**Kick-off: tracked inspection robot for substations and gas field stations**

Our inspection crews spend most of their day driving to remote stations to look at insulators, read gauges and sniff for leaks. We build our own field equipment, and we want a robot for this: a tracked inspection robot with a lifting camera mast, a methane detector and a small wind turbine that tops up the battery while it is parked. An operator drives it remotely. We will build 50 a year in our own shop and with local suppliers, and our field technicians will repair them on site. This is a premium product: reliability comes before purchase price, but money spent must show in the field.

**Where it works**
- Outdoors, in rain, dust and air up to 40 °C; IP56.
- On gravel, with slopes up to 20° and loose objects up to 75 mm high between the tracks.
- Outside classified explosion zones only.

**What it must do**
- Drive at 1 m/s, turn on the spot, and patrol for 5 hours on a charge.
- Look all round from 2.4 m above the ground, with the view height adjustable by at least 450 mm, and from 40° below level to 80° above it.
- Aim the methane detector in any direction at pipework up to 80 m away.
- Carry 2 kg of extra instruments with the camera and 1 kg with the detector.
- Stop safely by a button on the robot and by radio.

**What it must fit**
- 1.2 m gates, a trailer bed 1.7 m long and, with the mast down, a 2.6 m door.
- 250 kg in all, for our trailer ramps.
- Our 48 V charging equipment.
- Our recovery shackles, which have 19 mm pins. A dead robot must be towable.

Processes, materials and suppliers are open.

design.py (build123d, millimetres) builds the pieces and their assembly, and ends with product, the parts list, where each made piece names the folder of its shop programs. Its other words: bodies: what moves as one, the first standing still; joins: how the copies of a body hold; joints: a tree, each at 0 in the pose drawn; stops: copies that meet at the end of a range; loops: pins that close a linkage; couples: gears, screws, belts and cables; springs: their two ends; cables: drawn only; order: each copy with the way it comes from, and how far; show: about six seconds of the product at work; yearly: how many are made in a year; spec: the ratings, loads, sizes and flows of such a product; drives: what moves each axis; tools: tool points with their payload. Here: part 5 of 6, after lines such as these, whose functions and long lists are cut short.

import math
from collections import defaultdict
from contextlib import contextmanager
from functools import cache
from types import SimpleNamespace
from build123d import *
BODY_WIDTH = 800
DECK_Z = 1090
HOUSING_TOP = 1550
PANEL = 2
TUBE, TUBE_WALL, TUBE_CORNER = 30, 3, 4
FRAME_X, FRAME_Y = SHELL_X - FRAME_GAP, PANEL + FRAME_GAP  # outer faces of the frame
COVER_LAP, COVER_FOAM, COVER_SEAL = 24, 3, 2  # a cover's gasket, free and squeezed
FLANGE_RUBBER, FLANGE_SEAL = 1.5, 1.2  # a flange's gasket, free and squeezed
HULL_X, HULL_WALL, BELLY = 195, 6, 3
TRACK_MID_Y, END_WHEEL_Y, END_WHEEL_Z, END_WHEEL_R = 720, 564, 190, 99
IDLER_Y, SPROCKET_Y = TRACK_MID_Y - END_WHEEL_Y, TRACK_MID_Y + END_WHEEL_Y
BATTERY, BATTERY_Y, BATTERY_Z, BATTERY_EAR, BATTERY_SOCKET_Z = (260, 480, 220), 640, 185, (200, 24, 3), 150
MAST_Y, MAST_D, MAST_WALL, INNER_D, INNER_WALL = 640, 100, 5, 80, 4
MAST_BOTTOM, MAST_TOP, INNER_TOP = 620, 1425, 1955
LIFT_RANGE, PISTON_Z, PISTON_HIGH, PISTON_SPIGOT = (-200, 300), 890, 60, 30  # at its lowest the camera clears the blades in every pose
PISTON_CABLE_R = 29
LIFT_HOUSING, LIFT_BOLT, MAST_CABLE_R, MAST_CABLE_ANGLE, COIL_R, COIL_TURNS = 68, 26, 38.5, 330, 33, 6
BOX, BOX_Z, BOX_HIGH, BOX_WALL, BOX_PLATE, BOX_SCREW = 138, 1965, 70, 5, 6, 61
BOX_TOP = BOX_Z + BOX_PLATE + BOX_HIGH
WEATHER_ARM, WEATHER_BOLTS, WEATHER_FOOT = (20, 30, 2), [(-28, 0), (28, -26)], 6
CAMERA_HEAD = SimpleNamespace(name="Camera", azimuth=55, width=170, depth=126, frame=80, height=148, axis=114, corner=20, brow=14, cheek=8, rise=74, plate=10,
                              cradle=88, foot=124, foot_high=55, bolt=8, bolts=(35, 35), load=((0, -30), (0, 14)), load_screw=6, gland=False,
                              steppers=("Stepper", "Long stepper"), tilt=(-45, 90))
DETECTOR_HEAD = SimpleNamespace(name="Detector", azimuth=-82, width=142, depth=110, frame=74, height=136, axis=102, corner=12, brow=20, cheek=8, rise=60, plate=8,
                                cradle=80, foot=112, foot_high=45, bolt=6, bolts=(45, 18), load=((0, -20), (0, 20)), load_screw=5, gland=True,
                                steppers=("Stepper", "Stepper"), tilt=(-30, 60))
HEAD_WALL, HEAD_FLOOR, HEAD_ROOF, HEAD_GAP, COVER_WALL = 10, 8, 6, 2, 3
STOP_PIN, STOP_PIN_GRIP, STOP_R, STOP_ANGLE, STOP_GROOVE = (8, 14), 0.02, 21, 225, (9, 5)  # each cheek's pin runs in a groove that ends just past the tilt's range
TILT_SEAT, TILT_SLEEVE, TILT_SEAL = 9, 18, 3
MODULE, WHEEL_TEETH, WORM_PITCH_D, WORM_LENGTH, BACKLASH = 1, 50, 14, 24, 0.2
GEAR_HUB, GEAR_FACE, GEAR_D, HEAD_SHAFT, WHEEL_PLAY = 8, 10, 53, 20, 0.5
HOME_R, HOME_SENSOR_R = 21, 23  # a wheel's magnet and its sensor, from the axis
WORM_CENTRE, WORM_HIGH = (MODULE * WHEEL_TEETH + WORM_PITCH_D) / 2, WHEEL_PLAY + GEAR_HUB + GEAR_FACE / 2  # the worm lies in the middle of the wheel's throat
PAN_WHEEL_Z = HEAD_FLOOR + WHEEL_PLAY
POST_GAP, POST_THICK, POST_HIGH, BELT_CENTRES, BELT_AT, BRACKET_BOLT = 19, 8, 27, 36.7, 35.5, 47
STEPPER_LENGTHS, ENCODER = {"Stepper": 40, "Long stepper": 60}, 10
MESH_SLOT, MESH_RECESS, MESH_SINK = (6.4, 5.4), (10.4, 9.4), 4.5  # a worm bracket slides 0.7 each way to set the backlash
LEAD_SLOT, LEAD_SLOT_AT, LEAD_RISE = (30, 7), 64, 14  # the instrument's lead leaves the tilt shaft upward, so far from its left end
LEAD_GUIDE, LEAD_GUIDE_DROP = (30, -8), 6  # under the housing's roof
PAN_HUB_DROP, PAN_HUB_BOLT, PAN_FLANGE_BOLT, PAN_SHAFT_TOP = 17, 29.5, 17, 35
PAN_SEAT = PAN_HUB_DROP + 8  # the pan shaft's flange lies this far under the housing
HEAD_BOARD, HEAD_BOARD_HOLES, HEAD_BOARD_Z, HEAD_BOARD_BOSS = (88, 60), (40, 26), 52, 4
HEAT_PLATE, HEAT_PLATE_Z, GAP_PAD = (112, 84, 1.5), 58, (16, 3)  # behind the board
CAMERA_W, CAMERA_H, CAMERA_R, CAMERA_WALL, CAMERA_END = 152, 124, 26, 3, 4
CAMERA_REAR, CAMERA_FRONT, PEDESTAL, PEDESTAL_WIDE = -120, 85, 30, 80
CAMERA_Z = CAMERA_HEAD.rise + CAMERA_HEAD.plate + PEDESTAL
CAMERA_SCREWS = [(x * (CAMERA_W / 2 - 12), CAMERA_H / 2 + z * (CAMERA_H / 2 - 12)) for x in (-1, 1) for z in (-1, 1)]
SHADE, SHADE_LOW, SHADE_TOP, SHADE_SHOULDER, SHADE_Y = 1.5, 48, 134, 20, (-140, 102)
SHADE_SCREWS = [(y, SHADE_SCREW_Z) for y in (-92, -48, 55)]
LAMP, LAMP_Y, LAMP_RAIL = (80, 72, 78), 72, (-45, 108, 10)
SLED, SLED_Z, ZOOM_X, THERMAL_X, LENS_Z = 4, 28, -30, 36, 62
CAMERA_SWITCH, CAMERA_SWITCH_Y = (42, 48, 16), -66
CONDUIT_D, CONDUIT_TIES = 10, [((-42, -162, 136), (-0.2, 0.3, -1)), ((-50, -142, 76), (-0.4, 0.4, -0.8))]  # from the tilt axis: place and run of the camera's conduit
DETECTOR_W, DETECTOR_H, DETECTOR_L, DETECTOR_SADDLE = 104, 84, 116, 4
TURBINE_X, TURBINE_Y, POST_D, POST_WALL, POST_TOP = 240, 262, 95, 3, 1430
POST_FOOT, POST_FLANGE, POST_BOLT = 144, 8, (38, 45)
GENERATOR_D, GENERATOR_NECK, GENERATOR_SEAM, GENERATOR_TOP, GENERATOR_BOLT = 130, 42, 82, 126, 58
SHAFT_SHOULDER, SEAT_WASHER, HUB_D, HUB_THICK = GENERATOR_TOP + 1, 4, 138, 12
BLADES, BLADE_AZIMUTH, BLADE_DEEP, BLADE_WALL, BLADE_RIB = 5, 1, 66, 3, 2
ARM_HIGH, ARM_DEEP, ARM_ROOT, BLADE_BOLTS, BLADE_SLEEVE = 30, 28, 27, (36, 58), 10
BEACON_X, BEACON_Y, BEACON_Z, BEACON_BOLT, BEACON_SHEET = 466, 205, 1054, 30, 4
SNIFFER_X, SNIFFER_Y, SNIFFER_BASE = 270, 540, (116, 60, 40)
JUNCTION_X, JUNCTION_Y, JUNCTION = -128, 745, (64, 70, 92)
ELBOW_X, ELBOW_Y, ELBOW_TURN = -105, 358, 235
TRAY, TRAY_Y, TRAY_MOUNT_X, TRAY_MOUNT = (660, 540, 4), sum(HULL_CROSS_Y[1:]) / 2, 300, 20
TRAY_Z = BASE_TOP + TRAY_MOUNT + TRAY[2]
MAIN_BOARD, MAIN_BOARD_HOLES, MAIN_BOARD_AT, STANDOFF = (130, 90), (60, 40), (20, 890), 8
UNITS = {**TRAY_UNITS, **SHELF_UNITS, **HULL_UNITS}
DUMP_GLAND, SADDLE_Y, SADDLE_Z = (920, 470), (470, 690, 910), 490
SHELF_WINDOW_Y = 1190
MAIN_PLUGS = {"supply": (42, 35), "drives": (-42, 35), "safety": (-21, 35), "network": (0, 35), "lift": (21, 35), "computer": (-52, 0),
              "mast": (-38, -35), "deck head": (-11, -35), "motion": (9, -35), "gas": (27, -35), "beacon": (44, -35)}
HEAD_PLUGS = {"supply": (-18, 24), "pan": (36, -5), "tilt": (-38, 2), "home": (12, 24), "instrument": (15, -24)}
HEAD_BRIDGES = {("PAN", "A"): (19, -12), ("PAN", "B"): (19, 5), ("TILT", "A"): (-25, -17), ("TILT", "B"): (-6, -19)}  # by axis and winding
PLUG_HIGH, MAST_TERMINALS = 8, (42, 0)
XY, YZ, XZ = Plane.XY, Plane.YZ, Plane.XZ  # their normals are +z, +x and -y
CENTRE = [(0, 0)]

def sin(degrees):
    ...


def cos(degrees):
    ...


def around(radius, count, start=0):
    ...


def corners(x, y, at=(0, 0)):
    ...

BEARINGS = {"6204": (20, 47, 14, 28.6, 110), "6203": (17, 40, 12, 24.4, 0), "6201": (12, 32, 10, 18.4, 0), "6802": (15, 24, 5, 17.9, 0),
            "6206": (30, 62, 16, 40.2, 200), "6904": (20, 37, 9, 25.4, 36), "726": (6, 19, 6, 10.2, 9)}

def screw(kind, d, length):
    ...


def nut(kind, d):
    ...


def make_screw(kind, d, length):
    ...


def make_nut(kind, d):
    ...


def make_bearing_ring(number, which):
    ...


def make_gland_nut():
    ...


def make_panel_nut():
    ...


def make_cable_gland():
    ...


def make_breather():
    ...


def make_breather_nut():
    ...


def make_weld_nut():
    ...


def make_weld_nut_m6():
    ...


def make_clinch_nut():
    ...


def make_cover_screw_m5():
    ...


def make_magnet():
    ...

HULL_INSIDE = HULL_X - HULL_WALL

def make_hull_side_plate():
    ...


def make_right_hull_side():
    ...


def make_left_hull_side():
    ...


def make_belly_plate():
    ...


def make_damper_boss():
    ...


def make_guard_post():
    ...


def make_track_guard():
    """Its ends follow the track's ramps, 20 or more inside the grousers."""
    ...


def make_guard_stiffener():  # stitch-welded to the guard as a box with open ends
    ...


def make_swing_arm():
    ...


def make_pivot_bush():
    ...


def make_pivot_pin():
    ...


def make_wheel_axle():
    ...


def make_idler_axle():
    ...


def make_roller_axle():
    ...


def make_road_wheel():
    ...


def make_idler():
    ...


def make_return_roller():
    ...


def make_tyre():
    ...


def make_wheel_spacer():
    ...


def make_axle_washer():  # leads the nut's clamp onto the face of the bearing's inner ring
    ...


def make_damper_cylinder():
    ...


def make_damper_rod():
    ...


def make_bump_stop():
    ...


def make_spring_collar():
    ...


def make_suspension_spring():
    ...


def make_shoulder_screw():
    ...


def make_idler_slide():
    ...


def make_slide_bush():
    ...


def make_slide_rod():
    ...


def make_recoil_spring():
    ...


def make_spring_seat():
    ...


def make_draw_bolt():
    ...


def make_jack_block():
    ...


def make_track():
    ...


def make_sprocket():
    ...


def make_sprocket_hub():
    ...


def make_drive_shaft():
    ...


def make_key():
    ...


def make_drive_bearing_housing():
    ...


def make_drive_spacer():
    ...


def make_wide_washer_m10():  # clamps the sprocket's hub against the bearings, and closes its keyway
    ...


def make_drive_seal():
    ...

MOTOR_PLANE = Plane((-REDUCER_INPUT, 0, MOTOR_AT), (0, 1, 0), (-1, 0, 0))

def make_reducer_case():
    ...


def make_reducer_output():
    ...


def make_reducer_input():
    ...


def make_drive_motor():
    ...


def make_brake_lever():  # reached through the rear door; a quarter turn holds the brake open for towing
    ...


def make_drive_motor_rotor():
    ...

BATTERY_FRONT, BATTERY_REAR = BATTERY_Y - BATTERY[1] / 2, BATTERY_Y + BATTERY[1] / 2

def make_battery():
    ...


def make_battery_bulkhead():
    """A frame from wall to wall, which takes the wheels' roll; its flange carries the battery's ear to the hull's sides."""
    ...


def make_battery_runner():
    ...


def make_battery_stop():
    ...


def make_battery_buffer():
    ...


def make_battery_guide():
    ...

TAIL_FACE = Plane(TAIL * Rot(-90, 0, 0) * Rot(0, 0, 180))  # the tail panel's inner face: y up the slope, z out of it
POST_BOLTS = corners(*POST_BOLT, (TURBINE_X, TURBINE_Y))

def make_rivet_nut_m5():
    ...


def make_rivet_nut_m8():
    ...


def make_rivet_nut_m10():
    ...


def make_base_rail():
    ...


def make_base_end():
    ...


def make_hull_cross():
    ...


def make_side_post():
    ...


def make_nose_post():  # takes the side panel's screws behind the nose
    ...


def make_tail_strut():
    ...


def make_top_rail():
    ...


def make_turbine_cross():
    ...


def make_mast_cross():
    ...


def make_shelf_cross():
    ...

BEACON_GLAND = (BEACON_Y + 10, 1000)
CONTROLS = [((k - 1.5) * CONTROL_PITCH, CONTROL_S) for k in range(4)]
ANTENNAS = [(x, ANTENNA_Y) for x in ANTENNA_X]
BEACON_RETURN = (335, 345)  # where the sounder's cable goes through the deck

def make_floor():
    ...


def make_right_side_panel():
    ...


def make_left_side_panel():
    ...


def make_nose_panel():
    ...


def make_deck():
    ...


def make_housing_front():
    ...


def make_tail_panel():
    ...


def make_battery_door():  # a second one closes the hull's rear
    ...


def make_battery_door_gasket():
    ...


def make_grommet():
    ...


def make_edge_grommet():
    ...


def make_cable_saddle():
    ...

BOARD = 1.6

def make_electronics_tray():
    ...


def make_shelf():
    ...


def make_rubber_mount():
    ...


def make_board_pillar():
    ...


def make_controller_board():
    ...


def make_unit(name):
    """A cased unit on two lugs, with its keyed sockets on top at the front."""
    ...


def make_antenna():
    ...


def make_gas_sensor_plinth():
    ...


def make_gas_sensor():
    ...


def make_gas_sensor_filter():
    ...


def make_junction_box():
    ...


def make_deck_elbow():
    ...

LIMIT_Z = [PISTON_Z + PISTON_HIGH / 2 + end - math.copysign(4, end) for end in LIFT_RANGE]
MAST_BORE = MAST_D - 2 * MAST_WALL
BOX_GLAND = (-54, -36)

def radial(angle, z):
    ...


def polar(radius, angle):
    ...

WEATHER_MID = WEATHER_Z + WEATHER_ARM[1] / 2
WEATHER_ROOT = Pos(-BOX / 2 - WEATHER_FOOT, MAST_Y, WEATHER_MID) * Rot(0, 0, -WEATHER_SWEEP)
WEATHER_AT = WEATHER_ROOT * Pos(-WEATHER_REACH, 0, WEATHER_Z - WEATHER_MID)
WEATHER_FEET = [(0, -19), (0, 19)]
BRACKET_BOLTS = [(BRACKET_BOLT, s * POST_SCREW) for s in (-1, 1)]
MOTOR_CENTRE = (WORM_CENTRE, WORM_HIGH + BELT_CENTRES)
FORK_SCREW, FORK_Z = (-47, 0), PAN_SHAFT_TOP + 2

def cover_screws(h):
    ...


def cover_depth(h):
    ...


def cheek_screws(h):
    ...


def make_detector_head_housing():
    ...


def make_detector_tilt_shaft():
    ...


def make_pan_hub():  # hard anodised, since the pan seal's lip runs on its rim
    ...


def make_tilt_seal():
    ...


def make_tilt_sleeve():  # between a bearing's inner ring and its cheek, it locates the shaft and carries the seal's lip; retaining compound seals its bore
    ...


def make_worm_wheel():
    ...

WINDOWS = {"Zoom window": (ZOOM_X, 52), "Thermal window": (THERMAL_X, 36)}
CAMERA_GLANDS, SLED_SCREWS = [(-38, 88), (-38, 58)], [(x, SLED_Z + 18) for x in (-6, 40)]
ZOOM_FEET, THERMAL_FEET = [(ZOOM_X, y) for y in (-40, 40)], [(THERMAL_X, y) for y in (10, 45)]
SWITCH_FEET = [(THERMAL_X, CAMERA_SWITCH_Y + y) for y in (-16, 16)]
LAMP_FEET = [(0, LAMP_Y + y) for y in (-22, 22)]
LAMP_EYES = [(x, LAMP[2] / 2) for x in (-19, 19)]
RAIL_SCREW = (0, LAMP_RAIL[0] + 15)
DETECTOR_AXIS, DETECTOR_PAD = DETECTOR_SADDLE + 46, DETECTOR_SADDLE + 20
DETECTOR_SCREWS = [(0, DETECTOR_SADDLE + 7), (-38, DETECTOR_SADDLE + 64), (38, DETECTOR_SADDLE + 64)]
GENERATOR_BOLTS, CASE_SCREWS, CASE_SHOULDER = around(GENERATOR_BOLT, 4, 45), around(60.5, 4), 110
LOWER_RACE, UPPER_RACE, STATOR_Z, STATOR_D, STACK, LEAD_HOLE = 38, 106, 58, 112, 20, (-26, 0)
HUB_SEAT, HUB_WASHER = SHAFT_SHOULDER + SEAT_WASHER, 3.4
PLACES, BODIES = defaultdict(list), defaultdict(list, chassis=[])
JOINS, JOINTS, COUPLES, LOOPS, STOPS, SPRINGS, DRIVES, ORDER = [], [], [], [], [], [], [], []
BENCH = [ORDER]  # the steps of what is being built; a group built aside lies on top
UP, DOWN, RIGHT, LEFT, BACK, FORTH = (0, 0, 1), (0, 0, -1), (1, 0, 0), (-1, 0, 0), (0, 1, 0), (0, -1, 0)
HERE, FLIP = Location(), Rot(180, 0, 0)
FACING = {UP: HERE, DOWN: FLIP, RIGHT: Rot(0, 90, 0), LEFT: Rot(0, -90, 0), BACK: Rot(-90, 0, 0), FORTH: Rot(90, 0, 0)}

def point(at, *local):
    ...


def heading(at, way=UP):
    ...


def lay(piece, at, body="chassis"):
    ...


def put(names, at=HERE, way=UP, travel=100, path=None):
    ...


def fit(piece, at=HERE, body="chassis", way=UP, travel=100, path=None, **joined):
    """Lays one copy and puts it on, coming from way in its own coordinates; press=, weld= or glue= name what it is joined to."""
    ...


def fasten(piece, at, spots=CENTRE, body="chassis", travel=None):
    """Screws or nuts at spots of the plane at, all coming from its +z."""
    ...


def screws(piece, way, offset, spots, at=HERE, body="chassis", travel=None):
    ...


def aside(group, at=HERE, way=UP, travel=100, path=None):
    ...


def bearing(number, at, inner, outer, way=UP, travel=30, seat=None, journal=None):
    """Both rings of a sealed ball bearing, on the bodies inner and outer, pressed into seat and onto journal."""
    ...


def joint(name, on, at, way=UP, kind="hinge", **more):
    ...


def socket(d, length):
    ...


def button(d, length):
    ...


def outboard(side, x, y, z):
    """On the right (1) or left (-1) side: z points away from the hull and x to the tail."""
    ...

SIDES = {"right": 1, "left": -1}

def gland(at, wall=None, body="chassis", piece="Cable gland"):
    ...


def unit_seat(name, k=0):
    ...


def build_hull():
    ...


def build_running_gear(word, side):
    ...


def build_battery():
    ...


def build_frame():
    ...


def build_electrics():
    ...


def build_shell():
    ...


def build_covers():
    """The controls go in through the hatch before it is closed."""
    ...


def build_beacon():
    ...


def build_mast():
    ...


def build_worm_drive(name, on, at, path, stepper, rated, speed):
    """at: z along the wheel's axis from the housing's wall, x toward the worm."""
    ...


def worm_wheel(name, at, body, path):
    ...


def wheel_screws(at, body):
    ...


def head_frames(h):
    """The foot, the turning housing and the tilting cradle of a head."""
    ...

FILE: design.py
def build_head(h, on, ratings, build_load):
    foot_at, at, cradle_at = head_frames(h)
    pan, tilt, half = f"{h.name.lower()} pan", f"{h.name.lower()} tilt", h.width / 2
    floor, wall = at * Pos(0, 0, HEAD_FLOOR), cradle_at * Pos(HEAD_WALL - half, 0, 0) * FACING[RIGHT]
    housing, wheel_at = fit(f"{h.name} head housing", at, pan), at * Pos(0, 0, PAN_WHEEL_Z)
    tilt_wheel = worm_wheel(tilt, wall * Pos(0, 0, WHEEL_PLAY), tilt, [(0, 80, 0)])
    shaft = fit(f"{h.name} tilt shaft", cradle_at * FACING[RIGHT], tilt, travel=220)
    wheel_screws(wall * Pos(0, 0, WHEEL_PLAY), tilt)
    for way in (LEFT, RIGHT):
        end = cradle_at * FACING[way]
        bearing("6802", end * Pos(0, 0, half - TILT_SEAT), tilt, pan, travel=40, seat=housing, journal=shaft)
        fit("Tilt sleeve", end * Pos(0, 0, half - TILT_SEAT + BEARINGS["6802"][2]), tilt, travel=30, glue=shaft)
        fit("Tilt seal", end * Pos(0, 0, half - TILT_SEAL), pan, travel=30, press=housing)
    with aside(f"{pan} hub", at, DOWN, 40):
        hub = fit("Pan hub", at, pan)
        lower, _ = bearing("6904", at * Pos(0, 0, -PAN_HUB_DROP), on, pan, DOWN, 20, seat=hub)
        fit("Pan spacer", at * Pos(0, 0, BEARINGS["6904"][2] - PAN_HUB_DROP), on, travel=30)
        upper, _ = bearing("6904", wheel_at * Pos(0, 0, -BEARINGS["6904"][2]), on, pan, UP, 20, seat=hub)
    screws(socket(4, 16), DOWN, -9, around(PAN_HUB_BOLT, 3, 60), at, pan)
    pan_wheel = worm_wheel(pan, wheel_at, on, [(0, 80, 0)])
    spindle = fit("Pan shaft", at, on, DOWN, 70, press=[lower, upper])
    fit("Shaft nut M20", wheel_at * Pos(0, 0, GEAR_HUB + GEAR_FACE), on, path=[(0, 0, 12), (0, 80, 0)])
    wheel_screws(wheel_at, on)
    ring_at = at * Pos(0, 0, PAN_SHAFT_TOP - 16)
    put(slip := [lay("Slip ring", ring_at, on), lay("Slip ring rotor", ring_at, pan)], at, path=[(0, 0, 20), (0, 80, 0)])
    JOINS.append([slip[0], spindle, "glue"])
    fit("Slip ring driver", at, pan, path=[(0, 0, 8), (0, 80, 0)], glue=slip[1])
    screws(screw("Countersunk screw", 4, 16), DOWN, 0, [FORK_SCREW], at, pan)
    screws(nut("Locknut", 4), UP, HEAD_FLOOR + 2, [FORK_SCREW], at, pan, 8)
    for seat in (floor, wall):
        fit("Home sensor", seat * Pos(0, HOME_SENSOR_R), pan, BACK, 40, glue=housing)
    fit("Lead guide", at * Pos(*LEAD_GUIDE, h.height - HEAD_ROOF) * FLIP, pan, path=[(0, 0, 2), (0, 60, 0)], glue=housing)
    pan_worm = build_worm_drive(pan, pan, floor, [(1.5, 0, 0), (5.7, 0, 3.7), (0, 110, 0)], h.steppers[0], *ratings[0])
    screws(socket(5, 16), DOWN, MESH_SINK, BRACKET_BOLTS, at, pan)
    tilt_worm = build_worm_drive(tilt, pan, wall, [(7.5, 0, 0), (0, 0, 0.5), (0, 120, 0)], h.steppers[1], *ratings[1])
    for name, pair, turns in ((pan, [pan_worm, pan_wheel], WHEEL_TEETH), (tilt, [tilt_worm, tilt_wheel], -WHEEL_TEETH)):
        COUPLES.append({"follows": f"{name} worm", "drive": name, "ratio": turns, "between": pair})
    screws(socket(5, 16), DOWN, MESH_SINK - HEAD_WALL, BRACKET_BOLTS, wall, pan)
    with aside(f"{pan} foot", way=DOWN, travel=50):
        foot = fit(f"{h.name} head foot", foot_at, on)
        fit("Pan seal", foot_at * Pos(0, 0, -9), on, travel=20, press=foot)
        if h.gland:
            gland(foot_at * Location(radial(0, 9.5 - HEAD_GAP - h.foot_high).offset(h.foot / 2)), body=on)
    screws(socket(4, 12), DOWN, -PAN_SEAT - 6, around(PAN_FLANGE_BOLT, 3, 60), at, on)
    for turn in (0, 180):
        side = at * Rot(0, 0, turn) * Location(XZ.offset(h.frame / 2))
        cover_at = side * Pos(0, 0, COVER_SEAL)
        fit(f"{h.name} head gasket", side, pan, travel=40)
        if turn:
            fit(f"{h.name} head cover", cover_at, pan, travel=40)
        else:
            with aside(f"{pan} rear cover", side, travel=40):
                cover = fit(f"{h.name} head cover", cover_at, pan)
                board_at = cover_at * Pos(0, HEAD_BOARD_Z, cover_depth(h) - COVER_WALL - HEAD_BOARD_BOSS) * FLIP
                JOINS.extend([name, cover, "press"] for name in fasten("Threaded insert", board_at, corners(*HEAD_BOARD_HOLES), pan))
                plate = fit("Heat plate", board_at * Pos(0, 0, -HEAD_BOARD_BOSS), pan, travel=30, glue=cover)
                JOINS.extend([name, plate, "glue"] for name in fasten("Gap pad", board_at * Pos(0, 0, HEAT_PLATE[2] - HEAD_BOARD_BOSS), HEAD_BRIDGES.values(), pan))
                fit("Head board", board_at, pan, travel=30)
                fasten(socket(3, 5), board_at * Pos(0, 0, BOARD), corners(*HEAD_BOARD_HOLES), pan)
        fasten("Cover screw M4", side, cover_screws(h), pan)
    outer = half + HEAD_GAP + h.cheek
    for way in (LEFT, RIGHT):
        with aside(f"{tilt} {'left' if way == LEFT else 'right'} cheek", cradle_at, way, 30):
            cheek = fit(f"{h.name} cheek", cradle_at * Pos(way[0] * (outer - h.cheek / 2), 0, 0), tilt)
            fit("Stop pin", cradle_at * Pos(way[0] * (outer - STOP_PIN[1]), *polar(STOP_R, STOP_ANGLE)) * FACING[way], tilt, DOWN, 20, press=cheek)
    screws("Shaft nut M12", LEFT, -outer, CENTRE, cradle_at, tilt)
    fit("Shaft cable seal", cradle_at * Pos(-outer - 7.7, 0, 0) * FACING[LEFT], tilt, travel=15, press=shaft)
    screws("Wide washer M6", RIGHT, outer, CENTRE, cradle_at, tilt)
    screws(button(6, 12), RIGHT, outer + 1.6, CENTRE, cradle_at, tilt)
    screws(screw("Set screw", 4, 20), BACK, 26, [(s * (outer - h.cheek / 2), 0) for s in (-1, 1)], cradle_at, tilt)
    with aside(h.name.lower()):
        build_load(cradle_at * Pos(0, 0, h.rise + h.plate), tilt)
        fit(f"{h.name} cradle plate", cradle_at, tilt, DOWN)
        screws(socket(h.load_screw, 50 if h is CAMERA_HEAD else 40), DOWN, h.rise, h.load, cradle_at, tilt)
    for way in (LEFT, RIGHT):
        screws(button(4, 16), way, way[0] * outer, cheek_screws(h), cradle_at, tilt)
    joint(pan, on, at, range=[-180, 180])  # the wheel stands still and the worm runs round it; the slip ring allows endless turns
    joint(tilt, pan, cradle_at, RIGHT, range=list(h.tilt))


def build_camera(cradle, body):
    at = cradle * Pos(0, 0, PEDESTAL)
    fit("Camera housing", at, body)
    for y, way in ((CAMERA_REAR, FORTH), (CAMERA_FRONT, BACK)):
        s = way[1]
        fit("Camera gasket", at * Pos(0, y + s * COVER_SEAL / 2, 0), body, way, 30)
        inner, outer = y + s * COVER_SEAL, y + s * (COVER_SEAL + CAMERA_END)
        with aside("camera face" if s > 0 else "camera back", at, way, 250):
            plate = fit("Camera face" if s > 0 else "Camera back", at * Pos(0, (inner + outer) / 2, 0), body)
            if s > 0:
                for piece, (x, _) in WINDOWS.items():
                    fit(piece, at * Pos(x, inner, LENS_Z) * FACING[FORTH], body, travel=20, glue=plate)
            else:
                for x, z in CAMERA_GLANDS:
                    gland(at * Pos(x, outer, z) * FACING[FORTH], CAMERA_END, body)
                fit("Camera sled", at, body, BACK)
                screws(button(4, 8), way, outer, SLED_SCREWS, at, body)
                fit("Zoom camera", at, body)
                fit("Thermal camera", at, body)
                fit("Camera switch", at, body)
                screws(socket(3, 8), DOWN, SLED_Z - SLED, ZOOM_FEET + THERMAL_FEET + SWITCH_FEET, at, body)
        screws("Cover screw M4", way, y, CAMERA_SCREWS, at, body)
    with aside("sun shade", travel=120):
        fit("Sun shade", at, body)
        fit("Lamp rail", at * Pos(0, 0, SHADE_TOP + SHADE), body)
        screws(button(4, 10), DOWN, SHADE_TOP, [RAIL_SCREW], at, body)
        lamp = at * Pos(0, LAMP_Y, SHADE_TOP + SHADE + LAMP_RAIL[2])
        put([lay("Lamp", lamp, body), *[lay("Lamp glass", lamp * Pos(x, LAMP[1] / 2, z) * FACING[FORTH], body) for x, z in LAMP_EYES]])
        screws(button(4, 20), DOWN, SHADE_TOP, LAMP_FEET, at, body)
    for way in (LEFT, RIGHT):
        screws(button(4, 6), way, way[0] * (CAMERA_W / 2 + SHADE), SHADE_SCREWS, at, body)
    fit("Camera pedestal", cradle * Pos(0, 0, PEDESTAL / 2), body, DOWN)
    for (x, y), way in zip(CAMERA_HEAD.load, (FORTH, BACK)):
        fit("Pedestal sleeve", cradle * Pos(x, y, TUBE_WALL), body, way, 30)


def build_detector(at, body):
    end, front = DETECTOR_L / 2, DETECTOR_L / 2 + COVER_SEAL
    shell = fit("Detector shell", at, body)
    JOINS.extend([name, shell, "press"] for name in screws("Threaded insert", BACK, front, DETECTOR_SCREWS, at, body))
    gland(at * Pos(0, -end, DETECTOR_AXIS) * FACING[FORTH], 3, body)
    fit("Methane module", at, body, BACK, 120)
    fit("Detector gasket", at * Pos(0, end + COVER_SEAL / 2, 0), body, BACK, 30)
    with aside("detector face", at, BACK, 30):
        face = fit("Detector face", at * Pos(0, front, 0), body)
        fit("Detector window", at * Pos(0, front, DETECTOR_AXIS) * FACING[FORTH], body, travel=20, glue=face)
    screws(button(3, 5), BACK, front + 1.5, DETECTOR_SCREWS, at, body)


def build_masthead():
    at = Pos(0, MAST_Y, 0)
    with aside("masthead"):
        build_head(CAMERA_HEAD, "lift", ((8, 40), (12, 30)), build_camera)
        fit("Mast box", at * Pos(0, 0, BOX_Z + BOX_PLATE), "lift", DOWN)
        screws(socket(8, 20), DOWN, BOX_TOP - BOX_PLATE, corners(*CAMERA_HEAD.bolts), at, "lift", 80)
        with aside("weather arm", way=LEFT):
            arm = fit("Weather arm", WEATHER_ROOT, "lift")
            fit("Weather arm foot", at * Pos(-BOX / 2, 0, WEATHER_MID), "lift", RIGHT, weld=arm)
            fit("Weather plate", WEATHER_AT, "lift", DOWN, weld=arm)
        bolts = [(y, WEATHER_MID + z) for y, z in WEATHER_BOLTS]
        screws(socket(8, 25), LEFT, -BOX / 2 - WEATHER_FOOT, bolts, at, "lift")
        for y, z in bolts:
            fit(nut("Locknut", 8), at * Pos(BOX_WALL - BOX / 2, y, z) * FACING[RIGHT], "lift", path=[(0, 0, 16), (70, 0, 0)])
        fit("Weather sensor", WEATHER_AT, "lift")
        screws(socket(5, 12), DOWN, -4, WEATHER_FEET, WEATHER_AT, "lift")
    screws(socket(5, 16), DOWN, BOX_Z, corners(BOX_SCREW, BOX_SCREW), at, "lift")
    for spot, run in CONDUIT_TIES:
        tie = head_frames(CAMERA_HEAD)[2] * Location(Plane(spot, Vector(BACK).cross(Vector(run)), run))
        BENCH[-1].append({"put": [lay("Cable tie", tie, "camera tilt")], "in_place": "tied"})


def build_turbine():
    foot, at = Pos(TURBINE_X, TURBINE_Y, DECK_Z + FLANGE_SEAL), Pos(TURBINE_X, TURBINE_Y, POST_TOP)
    spun, body = at * Rot(0, 0, BLADE_AZIMUTH), "turbine"
    fit("Post gasket", foot * Pos(0, 0, -FLANGE_SEAL))
    with aside("turbine post"):
        post = fit("Turbine post", foot * Pos(0, 0, POST_FLANGE))
        fit("Post foot", foot, way=DOWN, weld=post)
        fit("Post head", at, weld=post)
    screws("Washer M8", UP, DECK_Z + FLANGE_SEAL + POST_FLANGE, POST_BOLTS)
    for x, y in corners(*POST_BOLT):
        fit(socket(8, 25), foot * Pos(x, y, POST_FLANGE + 1.6), path=[(0, 0, 150), (x, y, 0)])
    with aside("generator"):
        case = fit("Generator case", at)
        lower, _ = bearing("6203", at * Pos(0, 0, LOWER_RACE), body, "chassis", travel=60, seat=case)
        shaft = fit("Generator shaft", spun, body, press=lower)
        put(machine := [lay("Generator stator", at * Pos(0, 0, STATOR_Z)), lay("Generator rotor", at * Pos(0, 0, STATOR_Z), body)], travel=120)
        JOINS.extend([[machine[0], case, "glue"], [machine[1], shaft, "glue"]])
        _, upper = bearing("6203", at * Pos(0, 0, UPPER_RACE), body, "chassis", travel=60, journal=shaft)
        lid = fit("Generator lid", at, press=upper)
        fasten(socket(4, 40), at * Pos(0, 0, CASE_SHOULDER), CASE_SCREWS)
        fit("Generator seal", at * Pos(0, 0, GENERATOR_TOP - 6), travel=50, press=lid)
        fit("Seat washer", spun * Pos(0, 0, SHAFT_SHOULDER), body, travel=40)
        fit("Hub key", spun * Pos(3.5, 0, HUB_SEAT + HUB_THICK / 2), body, RIGHT, 20, press=shaft)
        fit("Turbine hub", spun * Pos(0, 0, HUB_SEAT), body, travel=40)
        hub = spun * Pos(0, 0, HUB_SEAT + HUB_THICK)
        fit("Hub washer", hub, body, travel=30)
        fit("Dome nut", hub * Pos(0, 0, HUB_WASHER), body, travel=30)
    for x, y in GENERATOR_BOLTS:
        fit(socket(6, 16), at * Pos(x, y, -POST_FLANGE) * FLIP, path=[(0, 0, 25), (x, -y, 0)])
    for k in range(BLADES):
        arm = hub * Rot(0, 0, 360 * k / BLADES)
        with aside(f"blade {k + 1}", travel=420):
            blade = fit("Blade", arm * Location(XZ.offset(-ARM_DEEP / 2)), body)
            JOINS.extend([name, blade, "press"] for name in fasten("Blade sleeve", arm, [(r, 0) for r in BLADE_BOLTS], body, 35))
        fasten("Wide washer M6", arm * Pos(0, 0, ARM_HIGH), [(r, 0) for r in BLADE_BOLTS], body)
        fasten(socket(6, 40), arm * Pos(0, 0, ARM_HIGH + 1.6), [(r, 0) for r in BLADE_BOLTS], body)
    joint(body, "chassis", at, DOWN, holds_by="load")  # the wind turns it; shorting the phases brakes it


build_hull()
for word, side in SIDES.items():
    build_running_gear(word, side)
build_battery()
build_frame()
build_electrics()
build_shell()
build_mast()
build_masthead()
build_turbine()
build_beacon()
build_covers()


CABLES = []


def via(x, y, z, way=None, at=HERE, body="chassis"):
    return body, Vector(point(at, x, y, z)), way and Vector(heading(at, way)).normalized()


def back(route):
    return [(body, p, way and -way) for body, p, way in reversed(route)]


def cable(d, *route, finish="black rubber"):
    through = []
    for k, (body, p, way) in enumerate(route):
        way = way or ((route[k + 1][1] - p).normalized() + (p - route[k - 1][1]).normalized()).normalized()
        through.append([body, [round(v, 2) for v in p], [round(v, 3) for v in way]])
    CABLES.append({"d": d, "finish": finish, "through": through})


def unit_plug(name, along, k=0):
    """Up out of a cased unit's socket; along runs from -1 to 1 across it."""
    length, width, high, _ = UNITS[name]
    return [via(0.3 * length * along, 9 - width / 2, high + PLUG_HIGH, UP, unit_seat(name, k))]

def board_plug(name):
    return [via(*MAIN_PLUGS[name], BOARD + PLUG_HIGH, UP, Pos(*MAIN_BOARD_AT, TRAY_Z + STANDOFF))]


def arch(d, first, second, **more):
    """A bow from one upright plug to another."""
    (_, a, _), (_, b, _) = first[0], second[0]
    span = Vector(b.X - a.X, b.Y - a.Y)
    rise, way = max(4.5 * d, min(span.length / 2, 70)), tuple(span)
    top = max(a.Z, b.Z) + rise
    crowns = [p + span.normalized() * (s * rise) for p, s in ((a, 1), (b, -1))] if span.length > 2 * rise + 20 else [(a + b) / 2]
    cable(d, *first, *[via(p.X, p.Y, top, way) for p in crowns], *back(second), **more)


def tail_fitting(spot, depth, aside=0):
    """Out of a fitting on the tail panel, and round until it hangs."""
    at = Location(TAIL_FACE.offset(PANEL)) * Pos(*spot)
    x, y, z = point(at, 0, 0, -depth)
    return [via(aside, 0, -depth, DOWN, at), via(x - aside, y - 30, z - 45, DOWN)]


def through_shelf(x):
    return [via(x, SHELF_WINDOW_Y, DECK_Z + 30, DOWN), via(x, SHELF_WINDOW_Y, DECK_Z - 50, DOWN)]


def through_tray(x):
    return [via(x, TRAY_Y, TRAY_Z - 40, UP), via(x, TRAY_Y, TRAY_Z + 60, UP)]


def over(plug, high=90):
    """Down into an upright plug from above."""
    _, p, _ = plug[0]
    return [via(p.X, p.Y, p.Z + high, DOWN), *back(plug)]


def to_board(name, x, y):
    """From under the deck at x, y to the controller board."""
    side = math.copysign(max(abs(x), 110), x)
    return [via(x, y, DECK_Z - 70, DOWN), via(side, max(y + 40, 660), 900), *over(board_plug(name), 60)]


def along_hull(z, x, plug):
    """Through the saddles on the hull's right side, and up through the tray at x."""
    _, p, _ = plug[0]
    return [*[via(HULL_INSIDE - 8, y, z, BACK) for y in SADDLE_Y], via(80, 985, z + 20), *through_tray(x), via((x + p.X) / 2, (TRAY_Y + p.Y) / 2, 775, (p.X - x, p.Y - TRAY_Y, 0)), *back(plug)]


def wire_power():
    heavy, socket_y, socket_z = {"finish": "orange rubber"}, BATTERY_FRONT - 24, BATTERY_Z + BATTERY_SOCKET_Z
    cable(9, via(12, socket_y, socket_z, FORTH), via(30, socket_y - 80, 410, UP), *back(unit_plug("Main fuse", -1)), **heavy)
    cable(9, *unit_plug("Main fuse", 1), via(110, 362, SADDLE_Z - 3, BACK), *along_hull(SADDLE_Z - 5, -72, unit_plug("Branch fuses", 1)), **heavy)
    cable(9, via(-12, socket_y, socket_z, FORTH), via(-12, socket_y - 60, 410, UP), via(70, 385, SADDLE_Z + 20, (1, 1, 0)), *along_hull(SADDLE_Z + 5, -48, unit_plug("Contactor", -0.2)))
    cable(9, *tail_fitting(CONTROLS[1], 50, 12), *through_shelf(45), *over(unit_plug("Branch fuses", 0.7), 150), **heavy)
    cable(9, *tail_fitting(CONTROLS[1], 50, -12), *through_shelf(70), *over(unit_plug("Contactor", 0.3), 120), **heavy)
    cable(10, *tail_fitting(CONTROLS[0], 30), *through_shelf(110), *over(unit_plug("Branch fuses", -0.5), 200), **heavy)
    arch(10, unit_plug("Contactor", 0.6), unit_plug("Branch fuses", 0.35), **heavy)
    arch(7, unit_plug("Branch fuses", 0), unit_plug("Converter", 1), **heavy)
    arch(5, unit_plug("Precharge module", -1), unit_plug("Contactor", 1), **heavy)
    arch(14, unit_plug("Contactor", -1), unit_plug("Drive fuses", 0), **heavy)
    for k, side in enumerate((-1, 1)):
        arch(13, unit_plug("Drive fuses", side), unit_plug("Servo drive", side, k), **heavy)
        arch(5, board_plug("drives"), unit_plug("Servo drive", 0.2 * side, k))
        arch(5, unit_plug("Motion relay", 0.6 + 0.4 * side), unit_plug("Servo drive", 0.55 * side, k), finish="yellow rubber")
        motor = outboard(side, HULL_X - HULL_WALL, SPROCKET_Y, END_WHEEL_Z) * Location(MOTOR_PLANE)
        for d, z, x, along, colour in ((12, 110, 30, -0.4, heavy), (6, 150, 15, -1, {"finish": "green rubber"})):
            start = via(0, 50, z, BACK, motor)
            plug = unit_plug("Servo drive", along * side, k)
            cable(d, start, via(side * x, start[1].Y, END_WHEEL_Z + 45, UP), *through_tray(side * (90 + x)), via((side * (90 + x) + plug[0][1].X) / 2, 1100, 750), *back(plug), **colour)
    for along, plug in ((-1, board_plug("supply")), (-0.4, unit_plug("Computer", -1)), (0.3, unit_plug("Motion relay", -0.2))):
        arch(6, unit_plug("Converter", along), plug)


def wire_control():
    arch(5, board_plug("computer"), unit_plug("Computer", 1))
    arch(5, board_plug("lift"), unit_plug("Lift driver", -1))
    arch(5, board_plug("safety"), unit_plug("Safety relay", -1))
    arch(4, unit_plug("Safety relay", 0.5), unit_plug("Precharge module", 1), finish="yellow rubber")
    arch(5, unit_plug("Safety relay", 1), unit_plug("Motion relay", -1), finish="yellow rubber")
    arch(6, unit_plug("Motion relay", 0.6), unit_plug("Lift driver", 1))
    arch(6, unit_plug("Motion relay", -0.6), board_plug("motion"))
    cable(5, *unit_plug("Stop receiver", -1), via(20, 1145, 1175), *through_shelf(10), *over(unit_plug("Safety relay", -0.5)), finish="yellow rubber")
    cable(6, *tail_fitting(CONTROLS[3], 45), *through_shelf(-110), *over(unit_plug("Safety relay", 0)), finish="yellow rubber")
    for along, x, plug in ((1, -30, board_plug("network")), (0.4, -45, unit_plug("Computer", 0))):
        start = unit_plug("Ethernet switch", along)
        cable(6, *start, via((start[0][1].X + x) / 2, 1145, 1175), *through_shelf(x), *over(plug), finish="blue rubber")
    arch(6, unit_plug("Ethernet switch", -1), unit_plug("Router", 1), finish="blue rubber")
    arch(4, unit_plug("Ethernet switch", -0.4), unit_plug("Router", 0.5))
    for spot, plug in zip(ANTENNAS, (unit_plug("Router", -1), unit_plug("Router", 0), unit_plug("Stop receiver", 1))):
        cable(4, via(*spot, HOUSING_TOP - 18, DOWN), *over(plug))


def wire_deck():
    cable(5, via(SNIFFER_X, SNIFFER_Y - 8, DECK_Z + SNIFFER_BASE[2], DOWN), *to_board("gas", SNIFFER_X, SNIFFER_Y - 8))
    cable(5, via(JUNCTION_X, JUNCTION_Y, DECK_Z, DOWN), via(JUNCTION_X, JUNCTION_Y, DECK_Z - 70, DOWN), *over(unit_plug("Lift driver", -0.4), 140))
    low, high = (via(-MAST_BORE / 2 - 32, MAST_Y, z, LEFT) for z in LIMIT_Z)
    cable(4, low, via(-105, MAST_Y + 30, LIMIT_Z[0] + 20), via(-20, 810, 790), *over(unit_plug("Lift driver", -0.7), 60))
    cable(4, high, via(-108, MAST_Y + 24, LIMIT_Z[1] + 16), via(JUNCTION_X, JUNCTION_Y - 30, LIMIT_Z[1] + 34), via(JUNCTION_X, JUNCTION_Y, DECK_Z + JUNCTION[2] + 50, DOWN))
    y, z = BEACON_GLAND
    cable(7, via(BEACON_X, BEACON_Y, BEACON_Z - 14, DOWN), via(BODY_WIDTH / 2 + 26, y, z, LEFT), via(FRAME_X - 20, y, z, LEFT), via(280, y + 80, z - 30), via(150, 680, 880),
          *over(board_plug("beacon"), 60))
    cable(7, via(BEACON_X + 88, BEACON_Y, BEACON_Z + 17, RIGHT), via(BEACON_X + 112, BEACON_Y + 14, BEACON_Z + 50, (0, 0.5, 1)), via(BEACON_X + 50, 270, 1158), via(385, 330, 1172),
          via(*BEACON_RETURN, DECK_Z + 26, DOWN), *to_board("beacon", *BEACON_RETURN))


def wire_turbine():
    x, y = TURBINE_X + LEAD_HOLE[0], TURBINE_Y
    cable(7, via(x, y, POST_TOP + STATOR_Z - 5, DOWN), via(x, y, POST_TOP - 40, DOWN), via(TURBINE_X, y, DECK_Z + 30, DOWN), via(TURBINE_X, y, DECK_Z - 40, DOWN), via(220, y + 80, 990, BACK),
          via(-20, SHELF_WINDOW_Y - 70, 970), *back(through_shelf(-65)), *back(tail_fitting(CONTROLS[2], 50, 4)))
    cable(7, *tail_fitting(CONTROLS[2], 50, -4), via(60, 1125, 1200, RIGHT), via(160, 1110, 1195, RIGHT), *back(unit_plug("Wind controller", -1)))
    y, z = DUMP_GLAND
    cable(7, *unit_plug("Wind controller", -0.3), via(200, 1150, 1215), via(130, 1185, 1195), *through_shelf(128), via(-90, TRAY_Y, 860, DOWN), *back(through_tray(-90)), via(-110, y + 50, z + 40),
          via(30 - HULL_X, y, z, LEFT), via(-HULL_X - 30, y, z, LEFT), via(-HULL_X - 110, y + 55, z + 8, BACK), *back(unit_plug("Dump resistor", -1)))
    cable(7, *unit_plug("Wind controller", 1), via(230, 1150, 1205), via(140, 1185, 1185), *through_shelf(92), *over(unit_plug("Branch fuses", -1), 240), finish="orange rubber")


def wire_mast():
    at = Pos(0, MAST_Y, 0)
    cable(7, via(0, 21, MAST_BOTTOM - LIFT_HOUSING - 100, BACK, at), via(85, 960, 460, BACK), *through_tray(85), via(160, 1000, 750), *back(unit_plug("Lift driver", 0)))
    x, y = polar(MAST_CABLE_R, MAST_CABLE_ANGLE)
    inlet = [*board_plug("mast"), via(0, 815, 700), via(20, 765, 650), via(75, 680, MAST_BOTTOM - 60), via(x + 6, MAST_Y + y + 14, MAST_BOTTOM - 65), via(x, y, MAST_BOTTOM - 22, UP, at), via(x, y, MAST_BOTTOM - 2, UP, at)]
    turn = lambda angle, z, rise, body: via(*polar(COIL_R, angle), z, (-sin(angle), cos(angle), rise), at, body)
    step = (PISTON_Z - MAST_BOTTOM - 30) / (4 * COIL_TURNS)
    coil = [turn(MAST_CABLE_ANGLE + 90 * k, MAST_BOTTOM + 10 + step * k, step / (COIL_R * math.pi / 2), "chassis" if k < 2 * COIL_TURNS else "lift") for k in range(1, 4 * COIL_TURNS)]
    x, y = polar(PISTON_CABLE_R, MAST_CABLE_ANGLE)
    riser = [via(x, y, z, UP, at, "lift") for z in (PISTON_Z - 6, PISTON_Z + 600)] + [via(0, 0, z, UP, at, "lift") for z in (INNER_TOP - 60, BOX_Z + 20)]
    terminal = lambda y: via(MAST_TERMINALS[0], y, BOX_Z + BOX_PLATE + 12, DOWN, at, "lift")
    cable(6, *inlet, *coil, *riser, via(21, -6, BOX_Z + 42, RIGHT, at, "lift"), terminal(-12))
    foot = head_frames(CAMERA_HEAD)[0]
    cable(5, via(0, 0, PAN_SHAFT_TOP - 16, DOWN, foot, "lift"), via(0, 0, BOX_TOP - 10, DOWN, at, "lift"), terminal(0))
    x, y = BOX_GLAND
    hang = [via(u, 0, z, None, WEATHER_AT, "lift") for u, z in ((20, -60), (110, -69), (215, -77))]
    cable(7, via(-14, 0, -34, DOWN, WEATHER_AT, "lift"), *hang,
          *[via(-118 + 32 * sin(a), -8 - a / 16, 1957 - 32 * cos(a), (cos(a), -0.1, sin(a)), at, "lift") for a in range(60, 301, 60)],
          via(-112, y, 1922, (1, 0, -0.3), at, "lift"), via(-80, y, BOX_Z - 48, RIGHT, at, "lift"), via(x, y, BOX_Z - 22, UP, at, "lift"), via(x, y, BOX_Z + 18, UP, at, "lift"), via(-5, 16, BOX_Z + 52, None, at, "lift"), terminal(12))


def wire_head(h):
    _, at, cradle = head_frames(h)
    pan, tilt, half = f"{h.name.lower()} pan", f"{h.name.lower()} tilt", h.width / 2
    face = -h.frame / 2 - COVER_SEAL - cover_depth(h) + COVER_WALL + HEAD_BOARD_BOSS + BOARD + PLUG_HIGH
    plug = lambda name: via(HEAD_PLUGS[name][0], face, HEAD_BOARD_Z - HEAD_PLUGS[name][1], FORTH, at, pan)
    inside = lambda x, y, z, way=None: via(x, y, z, way, at, pan)
    cable(3, inside(0, 0, PAN_SHAFT_TOP + 4.5, UP), inside(-8, -10, 48), inside(-18, -24, 36), plug("supply"))
    cable(3, inside(WORM_CENTRE, POST_GAP - STEPPER_LENGTHS[h.steppers[0]] - ENCODER, HEAD_FLOOR + MOTOR_CENTRE[1], FORTH), plug("pan"))
    x, z = HEAD_WALL - half + MOTOR_CENTRE[1] - 12, h.axis - WORM_CENTRE - 21
    cable(3, inside(x, -12, z, DOWN), inside(x - 3, -22, z - 9), plug("tilt"))
    cable(2, inside(-5, HOME_SENSOR_R, HEAD_FLOOR + 2.5, LEFT), inside(-24, 10, HEAD_FLOOR + 4), inside(-22, -20, HEAD_FLOOR + 4), inside(0, -30, 22), plug("home"))
    cable(2, inside(HEAD_WALL + 2.5 - half, HOME_SENSOR_R, h.axis + 5, UP), inside(HEAD_WALL + 3 - half, 0, h.axis + 21), inside(HEAD_WALL + 4 - half, -31, h.axis), inside(HEAD_WALL + 5 - half, -33, 50), inside(-36, -33, 30), inside(0, -30, 26), plug("home"))
    mouth = -half - HEAD_GAP - h.cheek - 7.7
    on = lambda x, y, z, way=None: via(x, y, z, way, cradle, tilt)
    # The lead stays above the tilt axis through the whole range. It slides in its guide, and the bow behind that gives it the length.
    slot, (x, y), z = mouth + LEAD_SLOT_AT + 2, LEAD_GUIDE, h.height - HEAD_ROOF - LEAD_GUIDE_DROP
    cable(5, on(mouth - 2.5, 0, 0, RIGHT), on(slot - LEAD_RISE, 0, 0, RIGHT), on(slot, 0, LEAD_RISE / 2, (3, 0, 4)), on(slot + LEAD_RISE, 0, LEAD_RISE, RIGHT),
          inside(x, y, z, RIGHT), inside(x + 16, y - 5, z - 13, (1, -3, -7)), inside(x, face + 18, HEAD_BOARD_Z + 39, (-8, 1, -3)), plug("instrument"))
    return on, mouth


def wire_camera():
    on, mouth = wire_head(CAMERA_HEAD)
    rear, ((x, upper), (_, lower)) = CAMERA_REAR - COVER_SEAL - CAMERA_END - 22, CAMERA_GLANDS
    cable(CONDUIT_D, on(x, rear, CAMERA_Z + lower, FORTH), *[on(*spot, run) for spot, run in CONDUIT_TIES], on(-104, -104, 2), on(-144, -56, -26), on(-142, -12, -10),
          on(mouth - 2.5, 0, 0, RIGHT))  # conduit round the 5 mm lead
    port = lambda u, v: on(THERMAL_X + u, CAMERA_SWITCH_Y + v, CAMERA_Z + SLED_Z + CAMERA_SWITCH[2], DOWN)
    cable(5, on(x, rear, CAMERA_Z + lower, BACK), on(x, CAMERA_REAR + 8, CAMERA_Z + lower, BACK), on(-4, -90, CAMERA_Z + lower + 6, RIGHT), port(-12, -16))
    cable(4, on(ZOOM_X + 16, -70, CAMERA_Z + upper - 10, FORTH), on(12, -92, CAMERA_Z + upper - 10, RIGHT), port(8, -16))
    cable(4, on(THERMAL_X, -10, CAMERA_Z + lower + 4, FORTH), port(0, 16))
    top = CAMERA_Z + SHADE_TOP + SHADE
    cable(6, on(ZOOM_X, -70, CAMERA_Z + upper - 4, FORTH), on(x, CAMERA_REAR + 12, CAMERA_Z + upper, FORTH), on(x, rear, CAMERA_Z + upper, FORTH), on(x + 4, rear - 22, top - 22, UP),
          on(x + 8, SHADE_Y[0] - 4, top + 5, BACK), on(-24, LAMP_RAIL[0] - 10, top + LAMP_RAIL[2] + 4), on(-18, LAMP_Y - LAMP[1] / 2 - 10, top + LAMP_RAIL[2] + 22, BACK))


def wire_detector():
    h = DETECTOR_HEAD
    on, mouth = wire_head(h)
    z, end = h.rise + h.plate + DETECTOR_AXIS, DETECTOR_L / 2
    cable(5, on(0, -32, z, FORTH), on(0, -end - 22, z, FORTH), on(-22, -end - 36, z - 22), on(-72, -70, 30), on(mouth - 18, -22, 2), on(mouth - 2.5, 0, 0, RIGHT))
    foot, elbow = head_frames(h)[0], Pos(ELBOW_X, ELBOW_Y, DECK_Z) * Rot(0, 0, ELBOW_TURN)
    z = 9.5 - HEAD_GAP - h.foot_high
    outlet = via(h.foot / 2 + 22, 0, z, RIGHT, foot)
    cable(4, via(0, 0, PAN_SHAFT_TOP - 16, DOWN, foot), via(0, 0, z + 13, DOWN, foot), via(13, 0, z, RIGHT, foot), outlet)
    cable(18, outlet, via(34, 0, 13, LEFT, elbow))  # conduit
    cable(5, via(0, 0, 0, DOWN, elbow), *to_board("deck head", ELBOW_X, ELBOW_Y))


for wire in (wire_power, wire_control, wire_deck, wire_turbine, wire_mast, wire_camera, wire_detector):
    wire()


if __name__ == "__main__":
    assembly = Compound(children=[
        *[at * make_belly_plate() for at in PLACES["Belly plate"]],  # Belly plate
        *[at * make_clinch_nut() for at in PLACES["Clinch nut"]],  # Clinch nut
        *[at * make_battery_bulkhead() for at in PLACES["Battery bulkhead"]],  # Battery bulkhead
        *[at * make_weld_nut_m6() for at in PLACES["Weld nut M6"]],  # Weld nut M6
        *[at * make_battery_runner() for at in PLACES["Battery runner"]],  # Battery runner
        *[at * make_battery_stop() for at in PLACES["Battery stop"]],  # Battery stop
        *[at * make_battery_guide() for at in PLACES["Battery guide"]],  # Battery guide
        *[at * make_hull_side_plate() for at in PLACES["Hull side plate"]],  # Hull side plate
        *[at * make_weld_nut() for at in PLACES["Weld nut"]],  # Weld nut
        *[at * make_right_hull_side() for at in PLACES["Right hull side"]],  # Right hull side
        *[at * make_damper_boss() for at in PLACES["Damper boss"]],  # Damper boss
        *[at * make_guard_post() for at in PLACES["Guard post"]],  # Guard post
        *[at * make_left_hull_side() for at in PLACES["Left hull side"]],  # Left hull side
        *[at * make_battery_buffer() for at in PLACES["Battery buffer"]],  # Battery buffer
        *[at * make_unit("Main fuse") for at in PLACES["Main fuse"]],  # Main fuse
        *[at * make_screw("Socket screw", 4, 12) for at in PLACES["Socket screw M4x12"]],  # Socket screw M4x12
        *[at * make_nut("Locknut", 4) for at in PLACES["Locknut M4"]],  # Locknut M4
        *[at * make_unit("Dump resistor") for at in PLACES["Dump resistor"]],  # Dump resistor
        *[at * make_cable_gland() for at in PLACES["Cable gland"]],  # Cable gland
        *[at * make_gland_nut() for at in PLACES["Gland nut"]],  # Gland nut
        *[at * make_breather() for at in PLACES["Breather"]],  # Breather
        *[at * make_breather_nut() for at in PLACES["Breather nut"]],  # Breather nut
        *[at * make_cable_saddle() for at in PLACES["Cable saddle"]],  # Cable saddle
        *[at * make_idler_slide() for at in PLACES["Idler slide"]],  # Idler slide
        *[at * make_slide_bush() for at in PLACES["Slide bush"]],  # Slide bush
        *[at * make_slide_rod() for at in PLACES["Slide rod"]],  # Slide rod
        *[at * make_recoil_spring() for at in PLACES["Recoil spring"]],  # Recoil spring
        *[at * make_spring_seat() for at in PLACES["Spring seat"]],  # Spring seat
        *[at * make_jack_block() for at in PLACES["Jack block"]],  # Jack block
        *[at * make_draw_bolt() for at in PLACES["Draw bolt"]],  # Draw bolt
        *[at * make_screw("Socket screw", 10, 50) for at in PLACES["Socket screw M10x50"]],  # Socket screw M10x50
        *[at * make_idler_axle() for at in PLACES["Idler axle"]],  # Idler axle
        *[at * make_roller_axle() for at in PLACES["Roller axle"]],  # Roller axle
        *[at * make_nut("Locknut", 16) for at in PLACES["Locknut M16"]],  # Locknut M16
        *[at * make_swing_arm() for at in PLACES["Swing arm"]],  # Swing arm
        *[at * make_pivot_bush() for at in PLACES["Pivot bush"]],  # Pivot bush
        *[at * make_wheel_axle() for at in PLACES["Wheel axle"]],  # Wheel axle
        *[at * make_pivot_pin() for at in PLACES["Pivot pin"]],  # Pivot pin
        *[at * make_damper_cylinder() for at in PLACES["Damper cylinder"]],  # Damper cylinder
        *[at * make_damper_rod() for at in PLACES["Damper rod"]],  # Damper rod
        *[at * make_bump_stop() for at in PLACES["Bump stop"]],  # Bump stop
        *[at * make_suspension_spring() for at in PLACES["Suspension spring"]],  # Suspension spring
        *[at * make_spring_collar() for at in PLACES["Spring collar"]],  # Spring collar
        *[at * make_shoulder_screw() for at in PLACES["Shoulder screw"]],  # Shoulder screw
        *[at * make_road_wheel() for at in PLACES["Road wheel"]],  # Road wheel
        *[at * make_tyre() for at in PLACES["Tyre"]],  # Tyre
        *[at * make_bearing_ring("6204", "inner") for at in PLACES["Bearing 6204 inner ring"]],  # Bearing 6204 inner ring
        *[at * make_bearing_ring("6204", "outer") for at in PLACES["Bearing 6204 outer ring"]],  # Bearing 6204 outer ring
        *[at * make_wheel_spacer() for at in PLACES["Wheel spacer"]],  # Wheel spacer
        *[at * make_axle_washer() for at in PLACES["Axle washer"]],  # Axle washer
        *[at * make_idler() for at in PLACES["Idler"]],  # Idler
        *[at * make_return_roller() for at in PLACES["Return roller"]],  # Return roller
        *[at * make_drive_bearing_housing() for at in PLACES["Drive bearing housing"]],  # Drive bearing housing
        *[at * make_bearing_ring("6206", "inner") for at in PLACES["Bearing 6206 inner ring"]],  # Bearing 6206 inner ring
        *[at * make_bearing_ring("6206", "outer") for at in PLACES["Bearing 6206 outer ring"]],  # Bearing 6206 outer ring
        *[at * make_drive_shaft() for at in PLACES["Drive shaft"]],  # Drive shaft
        *[at * make_drive_spacer() for at in PLACES["Drive spacer"]],  # Drive spacer
        *[at * make_drive_seal() for at in PLACES["Drive seal"]],  # Drive seal
        *[at * make_key() for at in PLACES["Key"]],  # Key
        *[at * make_screw("Socket screw", 5, 16) for at in PLACES["Socket screw M5x16"]],  # Socket screw M5x16
        *[at * make_reducer_case() for at in PLACES["Reducer case"]],  # Reducer case
        *[at * make_reducer_output() for at in PLACES["Reducer output"]],  # Reducer output
        *[at * make_reducer_input() for at in PLACES["Reducer input"]],  # Reducer input
        *[at * make_drive_motor() for at in PLACES["Drive motor"]],  # Drive motor
        *[at * make_drive_motor_rotor() for at in PLACES["Drive motor rotor"]],  # Drive motor rotor
        *[at * make_brake_lever() for at in PLACES["Brake lever"]],  # Brake lever
        *[at * make_screw("Socket screw", 5, 20) for at in PLACES["Socket screw M5x20"]],  # Socket screw M5x20
        *[at * make_screw("Socket screw", 8, 30) for at in PLACES["Socket screw M8x30"]],  # Socket screw M8x30
        *[at * make_sprocket_hub() for at in PLACES["Sprocket hub"]],  # Sprocket hub
        *[at * make_wide_washer_m10() for at in PLACES["Wide washer M10"]],  # Wide washer M10
        *[at * make_screw("Socket screw", 10, 25) for at in PLACES["Socket screw M10x25"]],  # Socket screw M10x25
        *[at * make_sprocket() for at in PLACES["Sprocket"]],  # Sprocket
        *[at * make_track() for at in PLACES["Track"]],  # Track
        *[at * make_track_guard() for at in PLACES["Track guard"]],  # Track guard
        *[at * make_guard_stiffener() for at in PLACES["Guard stiffener"]],  # Guard stiffener
        *[at * make_screw("Button screw", 8, 16) for at in PLACES["Button screw M8x16"]],  # Button screw M8x16
        *[at * make_battery() for at in PLACES["Battery"]],  # Battery
        *[at * make_battery_door_gasket() for at in PLACES["Battery door gasket"]],  # Battery door gasket
        *[at * make_battery_door() for at in PLACES["Battery door"]],  # Battery door
        *[at * make_cover_screw_m5() for at in PLACES["Cover screw M5"]],  # Cover screw M5
        *[at * make_base_rail() for at in PLACES["Base rail"]],  # Base rail
        *[at * make_base_end() for at in PLACES["Base end"]],  # Base end
        *[at * make_hull_cross() for at in PLACES["Hull cross"]],  # Hull cross
        *[at * make_side_post() for at in PLACES["Side post"]],  # Side post
        *[at * make_nose_post() for at in PLACES["Nose post"]],  # Nose post
        *[at * make_tail_strut() for at in PLACES["Tail strut"]],  # Tail strut
        *[at * make_top_rail() for at in PLACES["Top rail"]],  # Top rail
        *[at * make_turbine_cross() for at in PLACES["Turbine cross"]],  # Turbine cross
        *[at * make_mast_cross() for at in PLACES["Mast cross"]],  # Mast cross
        *[at * make_shelf_cross() for at in PLACES["Shelf cross"]],  # Shelf cross
        *[at * make_rivet_nut_m5() for at in PLACES["Rivet nut M5"]],  # Rivet nut M5
        *[at * make_rivet_nut_m8() for at in PLACES["Rivet nut M8"]],  # Rivet nut M8
        *[at * make_rivet_nut_m10() for at in PLACES["Rivet nut M10"]],  # Rivet nut M10
        *[at * make_floor() for at in PLACES["Floor"]],  # Floor
        *[at * make_screw("Button screw", 5, 12) for at in PLACES["Button screw M5x12"]],  # Button screw M5x12
        *[at * make_screw("Socket screw", 10, 20) for at in PLACES["Socket screw M10x20"]],  # Socket screw M10x20
        *[at * make_nut("Locknut", 10) for at in PLACES["Locknut M10"]],  # Locknut M10
        *[at * make_rubber_mount() for at in PLACES["Rubber mount"]],  # Rubber mount
        *[at * make_electronics_tray() for at in PLACES["Electronics tray"]],  # Electronics tray
        *[at * make_edge_grommet() for at in PLACES["Edge grommet"]],  # Edge grommet
        *[at * make_unit("Servo drive") for at in PLACES["Servo drive"]],  # Servo drive
        *[at * make_unit("Contactor") for at in PLACES["Contactor"]],  # Contactor
        *[at * make_unit("Drive fuses") for at in PLACES["Drive fuses"]],  # Drive fuses
        *[at * make_unit("Safety relay") for at in PLACES["Safety relay"]],  # Safety relay
        *[at * make_unit("Computer") for at in PLACES["Computer"]],  # Computer
        *[at * make_unit("Converter") for at in PLACES["Converter"]],  # Converter
        *[at * make_unit("Lift driver") for at in PLACES["Lift driver"]],  # Lift driver
        *[at * make_unit("Branch fuses") for at in PLACES["Branch fuses"]],  # Branch fuses
        *[at * make_unit("Motion relay") for at in PLACES["Motion relay"]],  # Motion relay
        *[at * make_unit("Precharge module") for at in PLACES["Precharge module"]],  # Precharge module
        *[at * make_screw("Socket screw", 4, 6) for at in PLACES["Socket screw M4x6"]],  # Socket screw M4x6
        *[at * make_board_pillar() for at in PLACES["Board pillar"]],  # Board pillar
        *[at * make_controller_board() for at in PLACES["Controller board"]],  # Controller board
        *[at * make_screw("Socket screw", 3, 6) for at in PLACES["Socket screw M3x6"]],  # Socket screw M3x6
        *[at * make_screw("Socket screw", 5, 10) for at in PLACES["Socket screw M5x10"]],  # Socket screw M5x10
        *[at * make_shelf() for at in PLACES["Shelf"]],  # Shelf
        *[at * make_unit("Wind controller") for at in PLACES["Wind controller"]],  # Wind controller
        *[at * make_unit("Stop receiver") for at in PLACES["Stop receiver"]],  # Stop receiver
        *[at * make_unit("Ethernet switch") for at in PLACES["Ethernet switch"]],  # Ethernet switch
        *[at * make_unit("Router") for at in PLACES["Router"]],  # Router
        *[at * make_deck() for at in PLACES["Deck"]],  # Deck
        *[at * make_nose_panel() for at in PLACES["Nose panel"]],  # Nose panel
        *[at * make_housing_front() for at in PLACES["Housing front"]],  # Housing front
        *[at * make_tail_panel() for at in PLACES["Tail panel"]],  # Tail panel
        *[at * make_left_side_panel() for at in PLACES["Left side panel"]],  # Left side panel
        *[at * make_right_side_panel() for at in PLACES["Right side panel"]],  # Right side panel
        *[at * make_gas_sensor_plinth() for at in PLACES["Gas sensor plinth"]],  # Gas sensor plinth
        *[at * make_gas_sensor() for at in PLACES["Gas sensor"]],  # Gas sensor
        *[at * make_gas_sensor_filter() for at in PLACES["Gas sensor filter"]],  # Gas sensor filter
        *[at * make_screw("Socket screw", 5, 50) for at in PLACES["Socket screw M5x50"]],  # Socket screw M5x50
        *[at * make_junction_box() for at in PLACES["Junction box"]],  # Junction box
        *[at * make_screw("Socket screw", 5, 12) for at in PLACES["Socket screw M5x12"]],  # Socket screw M5x12
        *[at * make_grommet() for at in PLACES["Grommet"]],  # Grommet
        *[at * make_deck_elbow() for at in PLACES["Deck elbow"]],  # Deck elbow
        *[at * make_antenna() for at in PLACES["Antenna"]],  # Antenna
        *[at * make_panel_nut() for at in PLACES["Panel nut"]],  # Panel nut
        *[at * make_detector_head_housing() for at in PLACES["Detector head housing"]],  # Detector head housing
        *[at * make_worm_wheel() for at in PLACES["Worm wheel"]],  # Worm wheel
        *[at * make_magnet() for at in PLACES["Magnet"]],  # Magnet
        *[at * make_detector_tilt_shaft() for at in PLACES["Detector tilt shaft"]],  # Detector tilt shaft
        *[at * make_screw("Set screw", 5, 8) for at in PLACES["Set screw M5x8"]],  # Set screw M5x8
        *[at * make_bearing_ring("6802", "inner") for at in PLACES["Bearing 6802 inner ring"]],  # Bearing 6802 inner ring
        *[at * make_bearing_ring("6802", "outer") for at in PLACES["Bearing 6802 outer ring"]],  # Bearing 6802 outer ring
        *[at * make_tilt_sleeve() for at in PLACES["Tilt sleeve"]],  # Tilt sleeve
        *[at * make_tilt_seal() for at in PLACES["Tilt seal"]],  # Tilt seal
        *[at * make_pan_hub() for at in PLACES["Pan hub"]],  # Pan hub
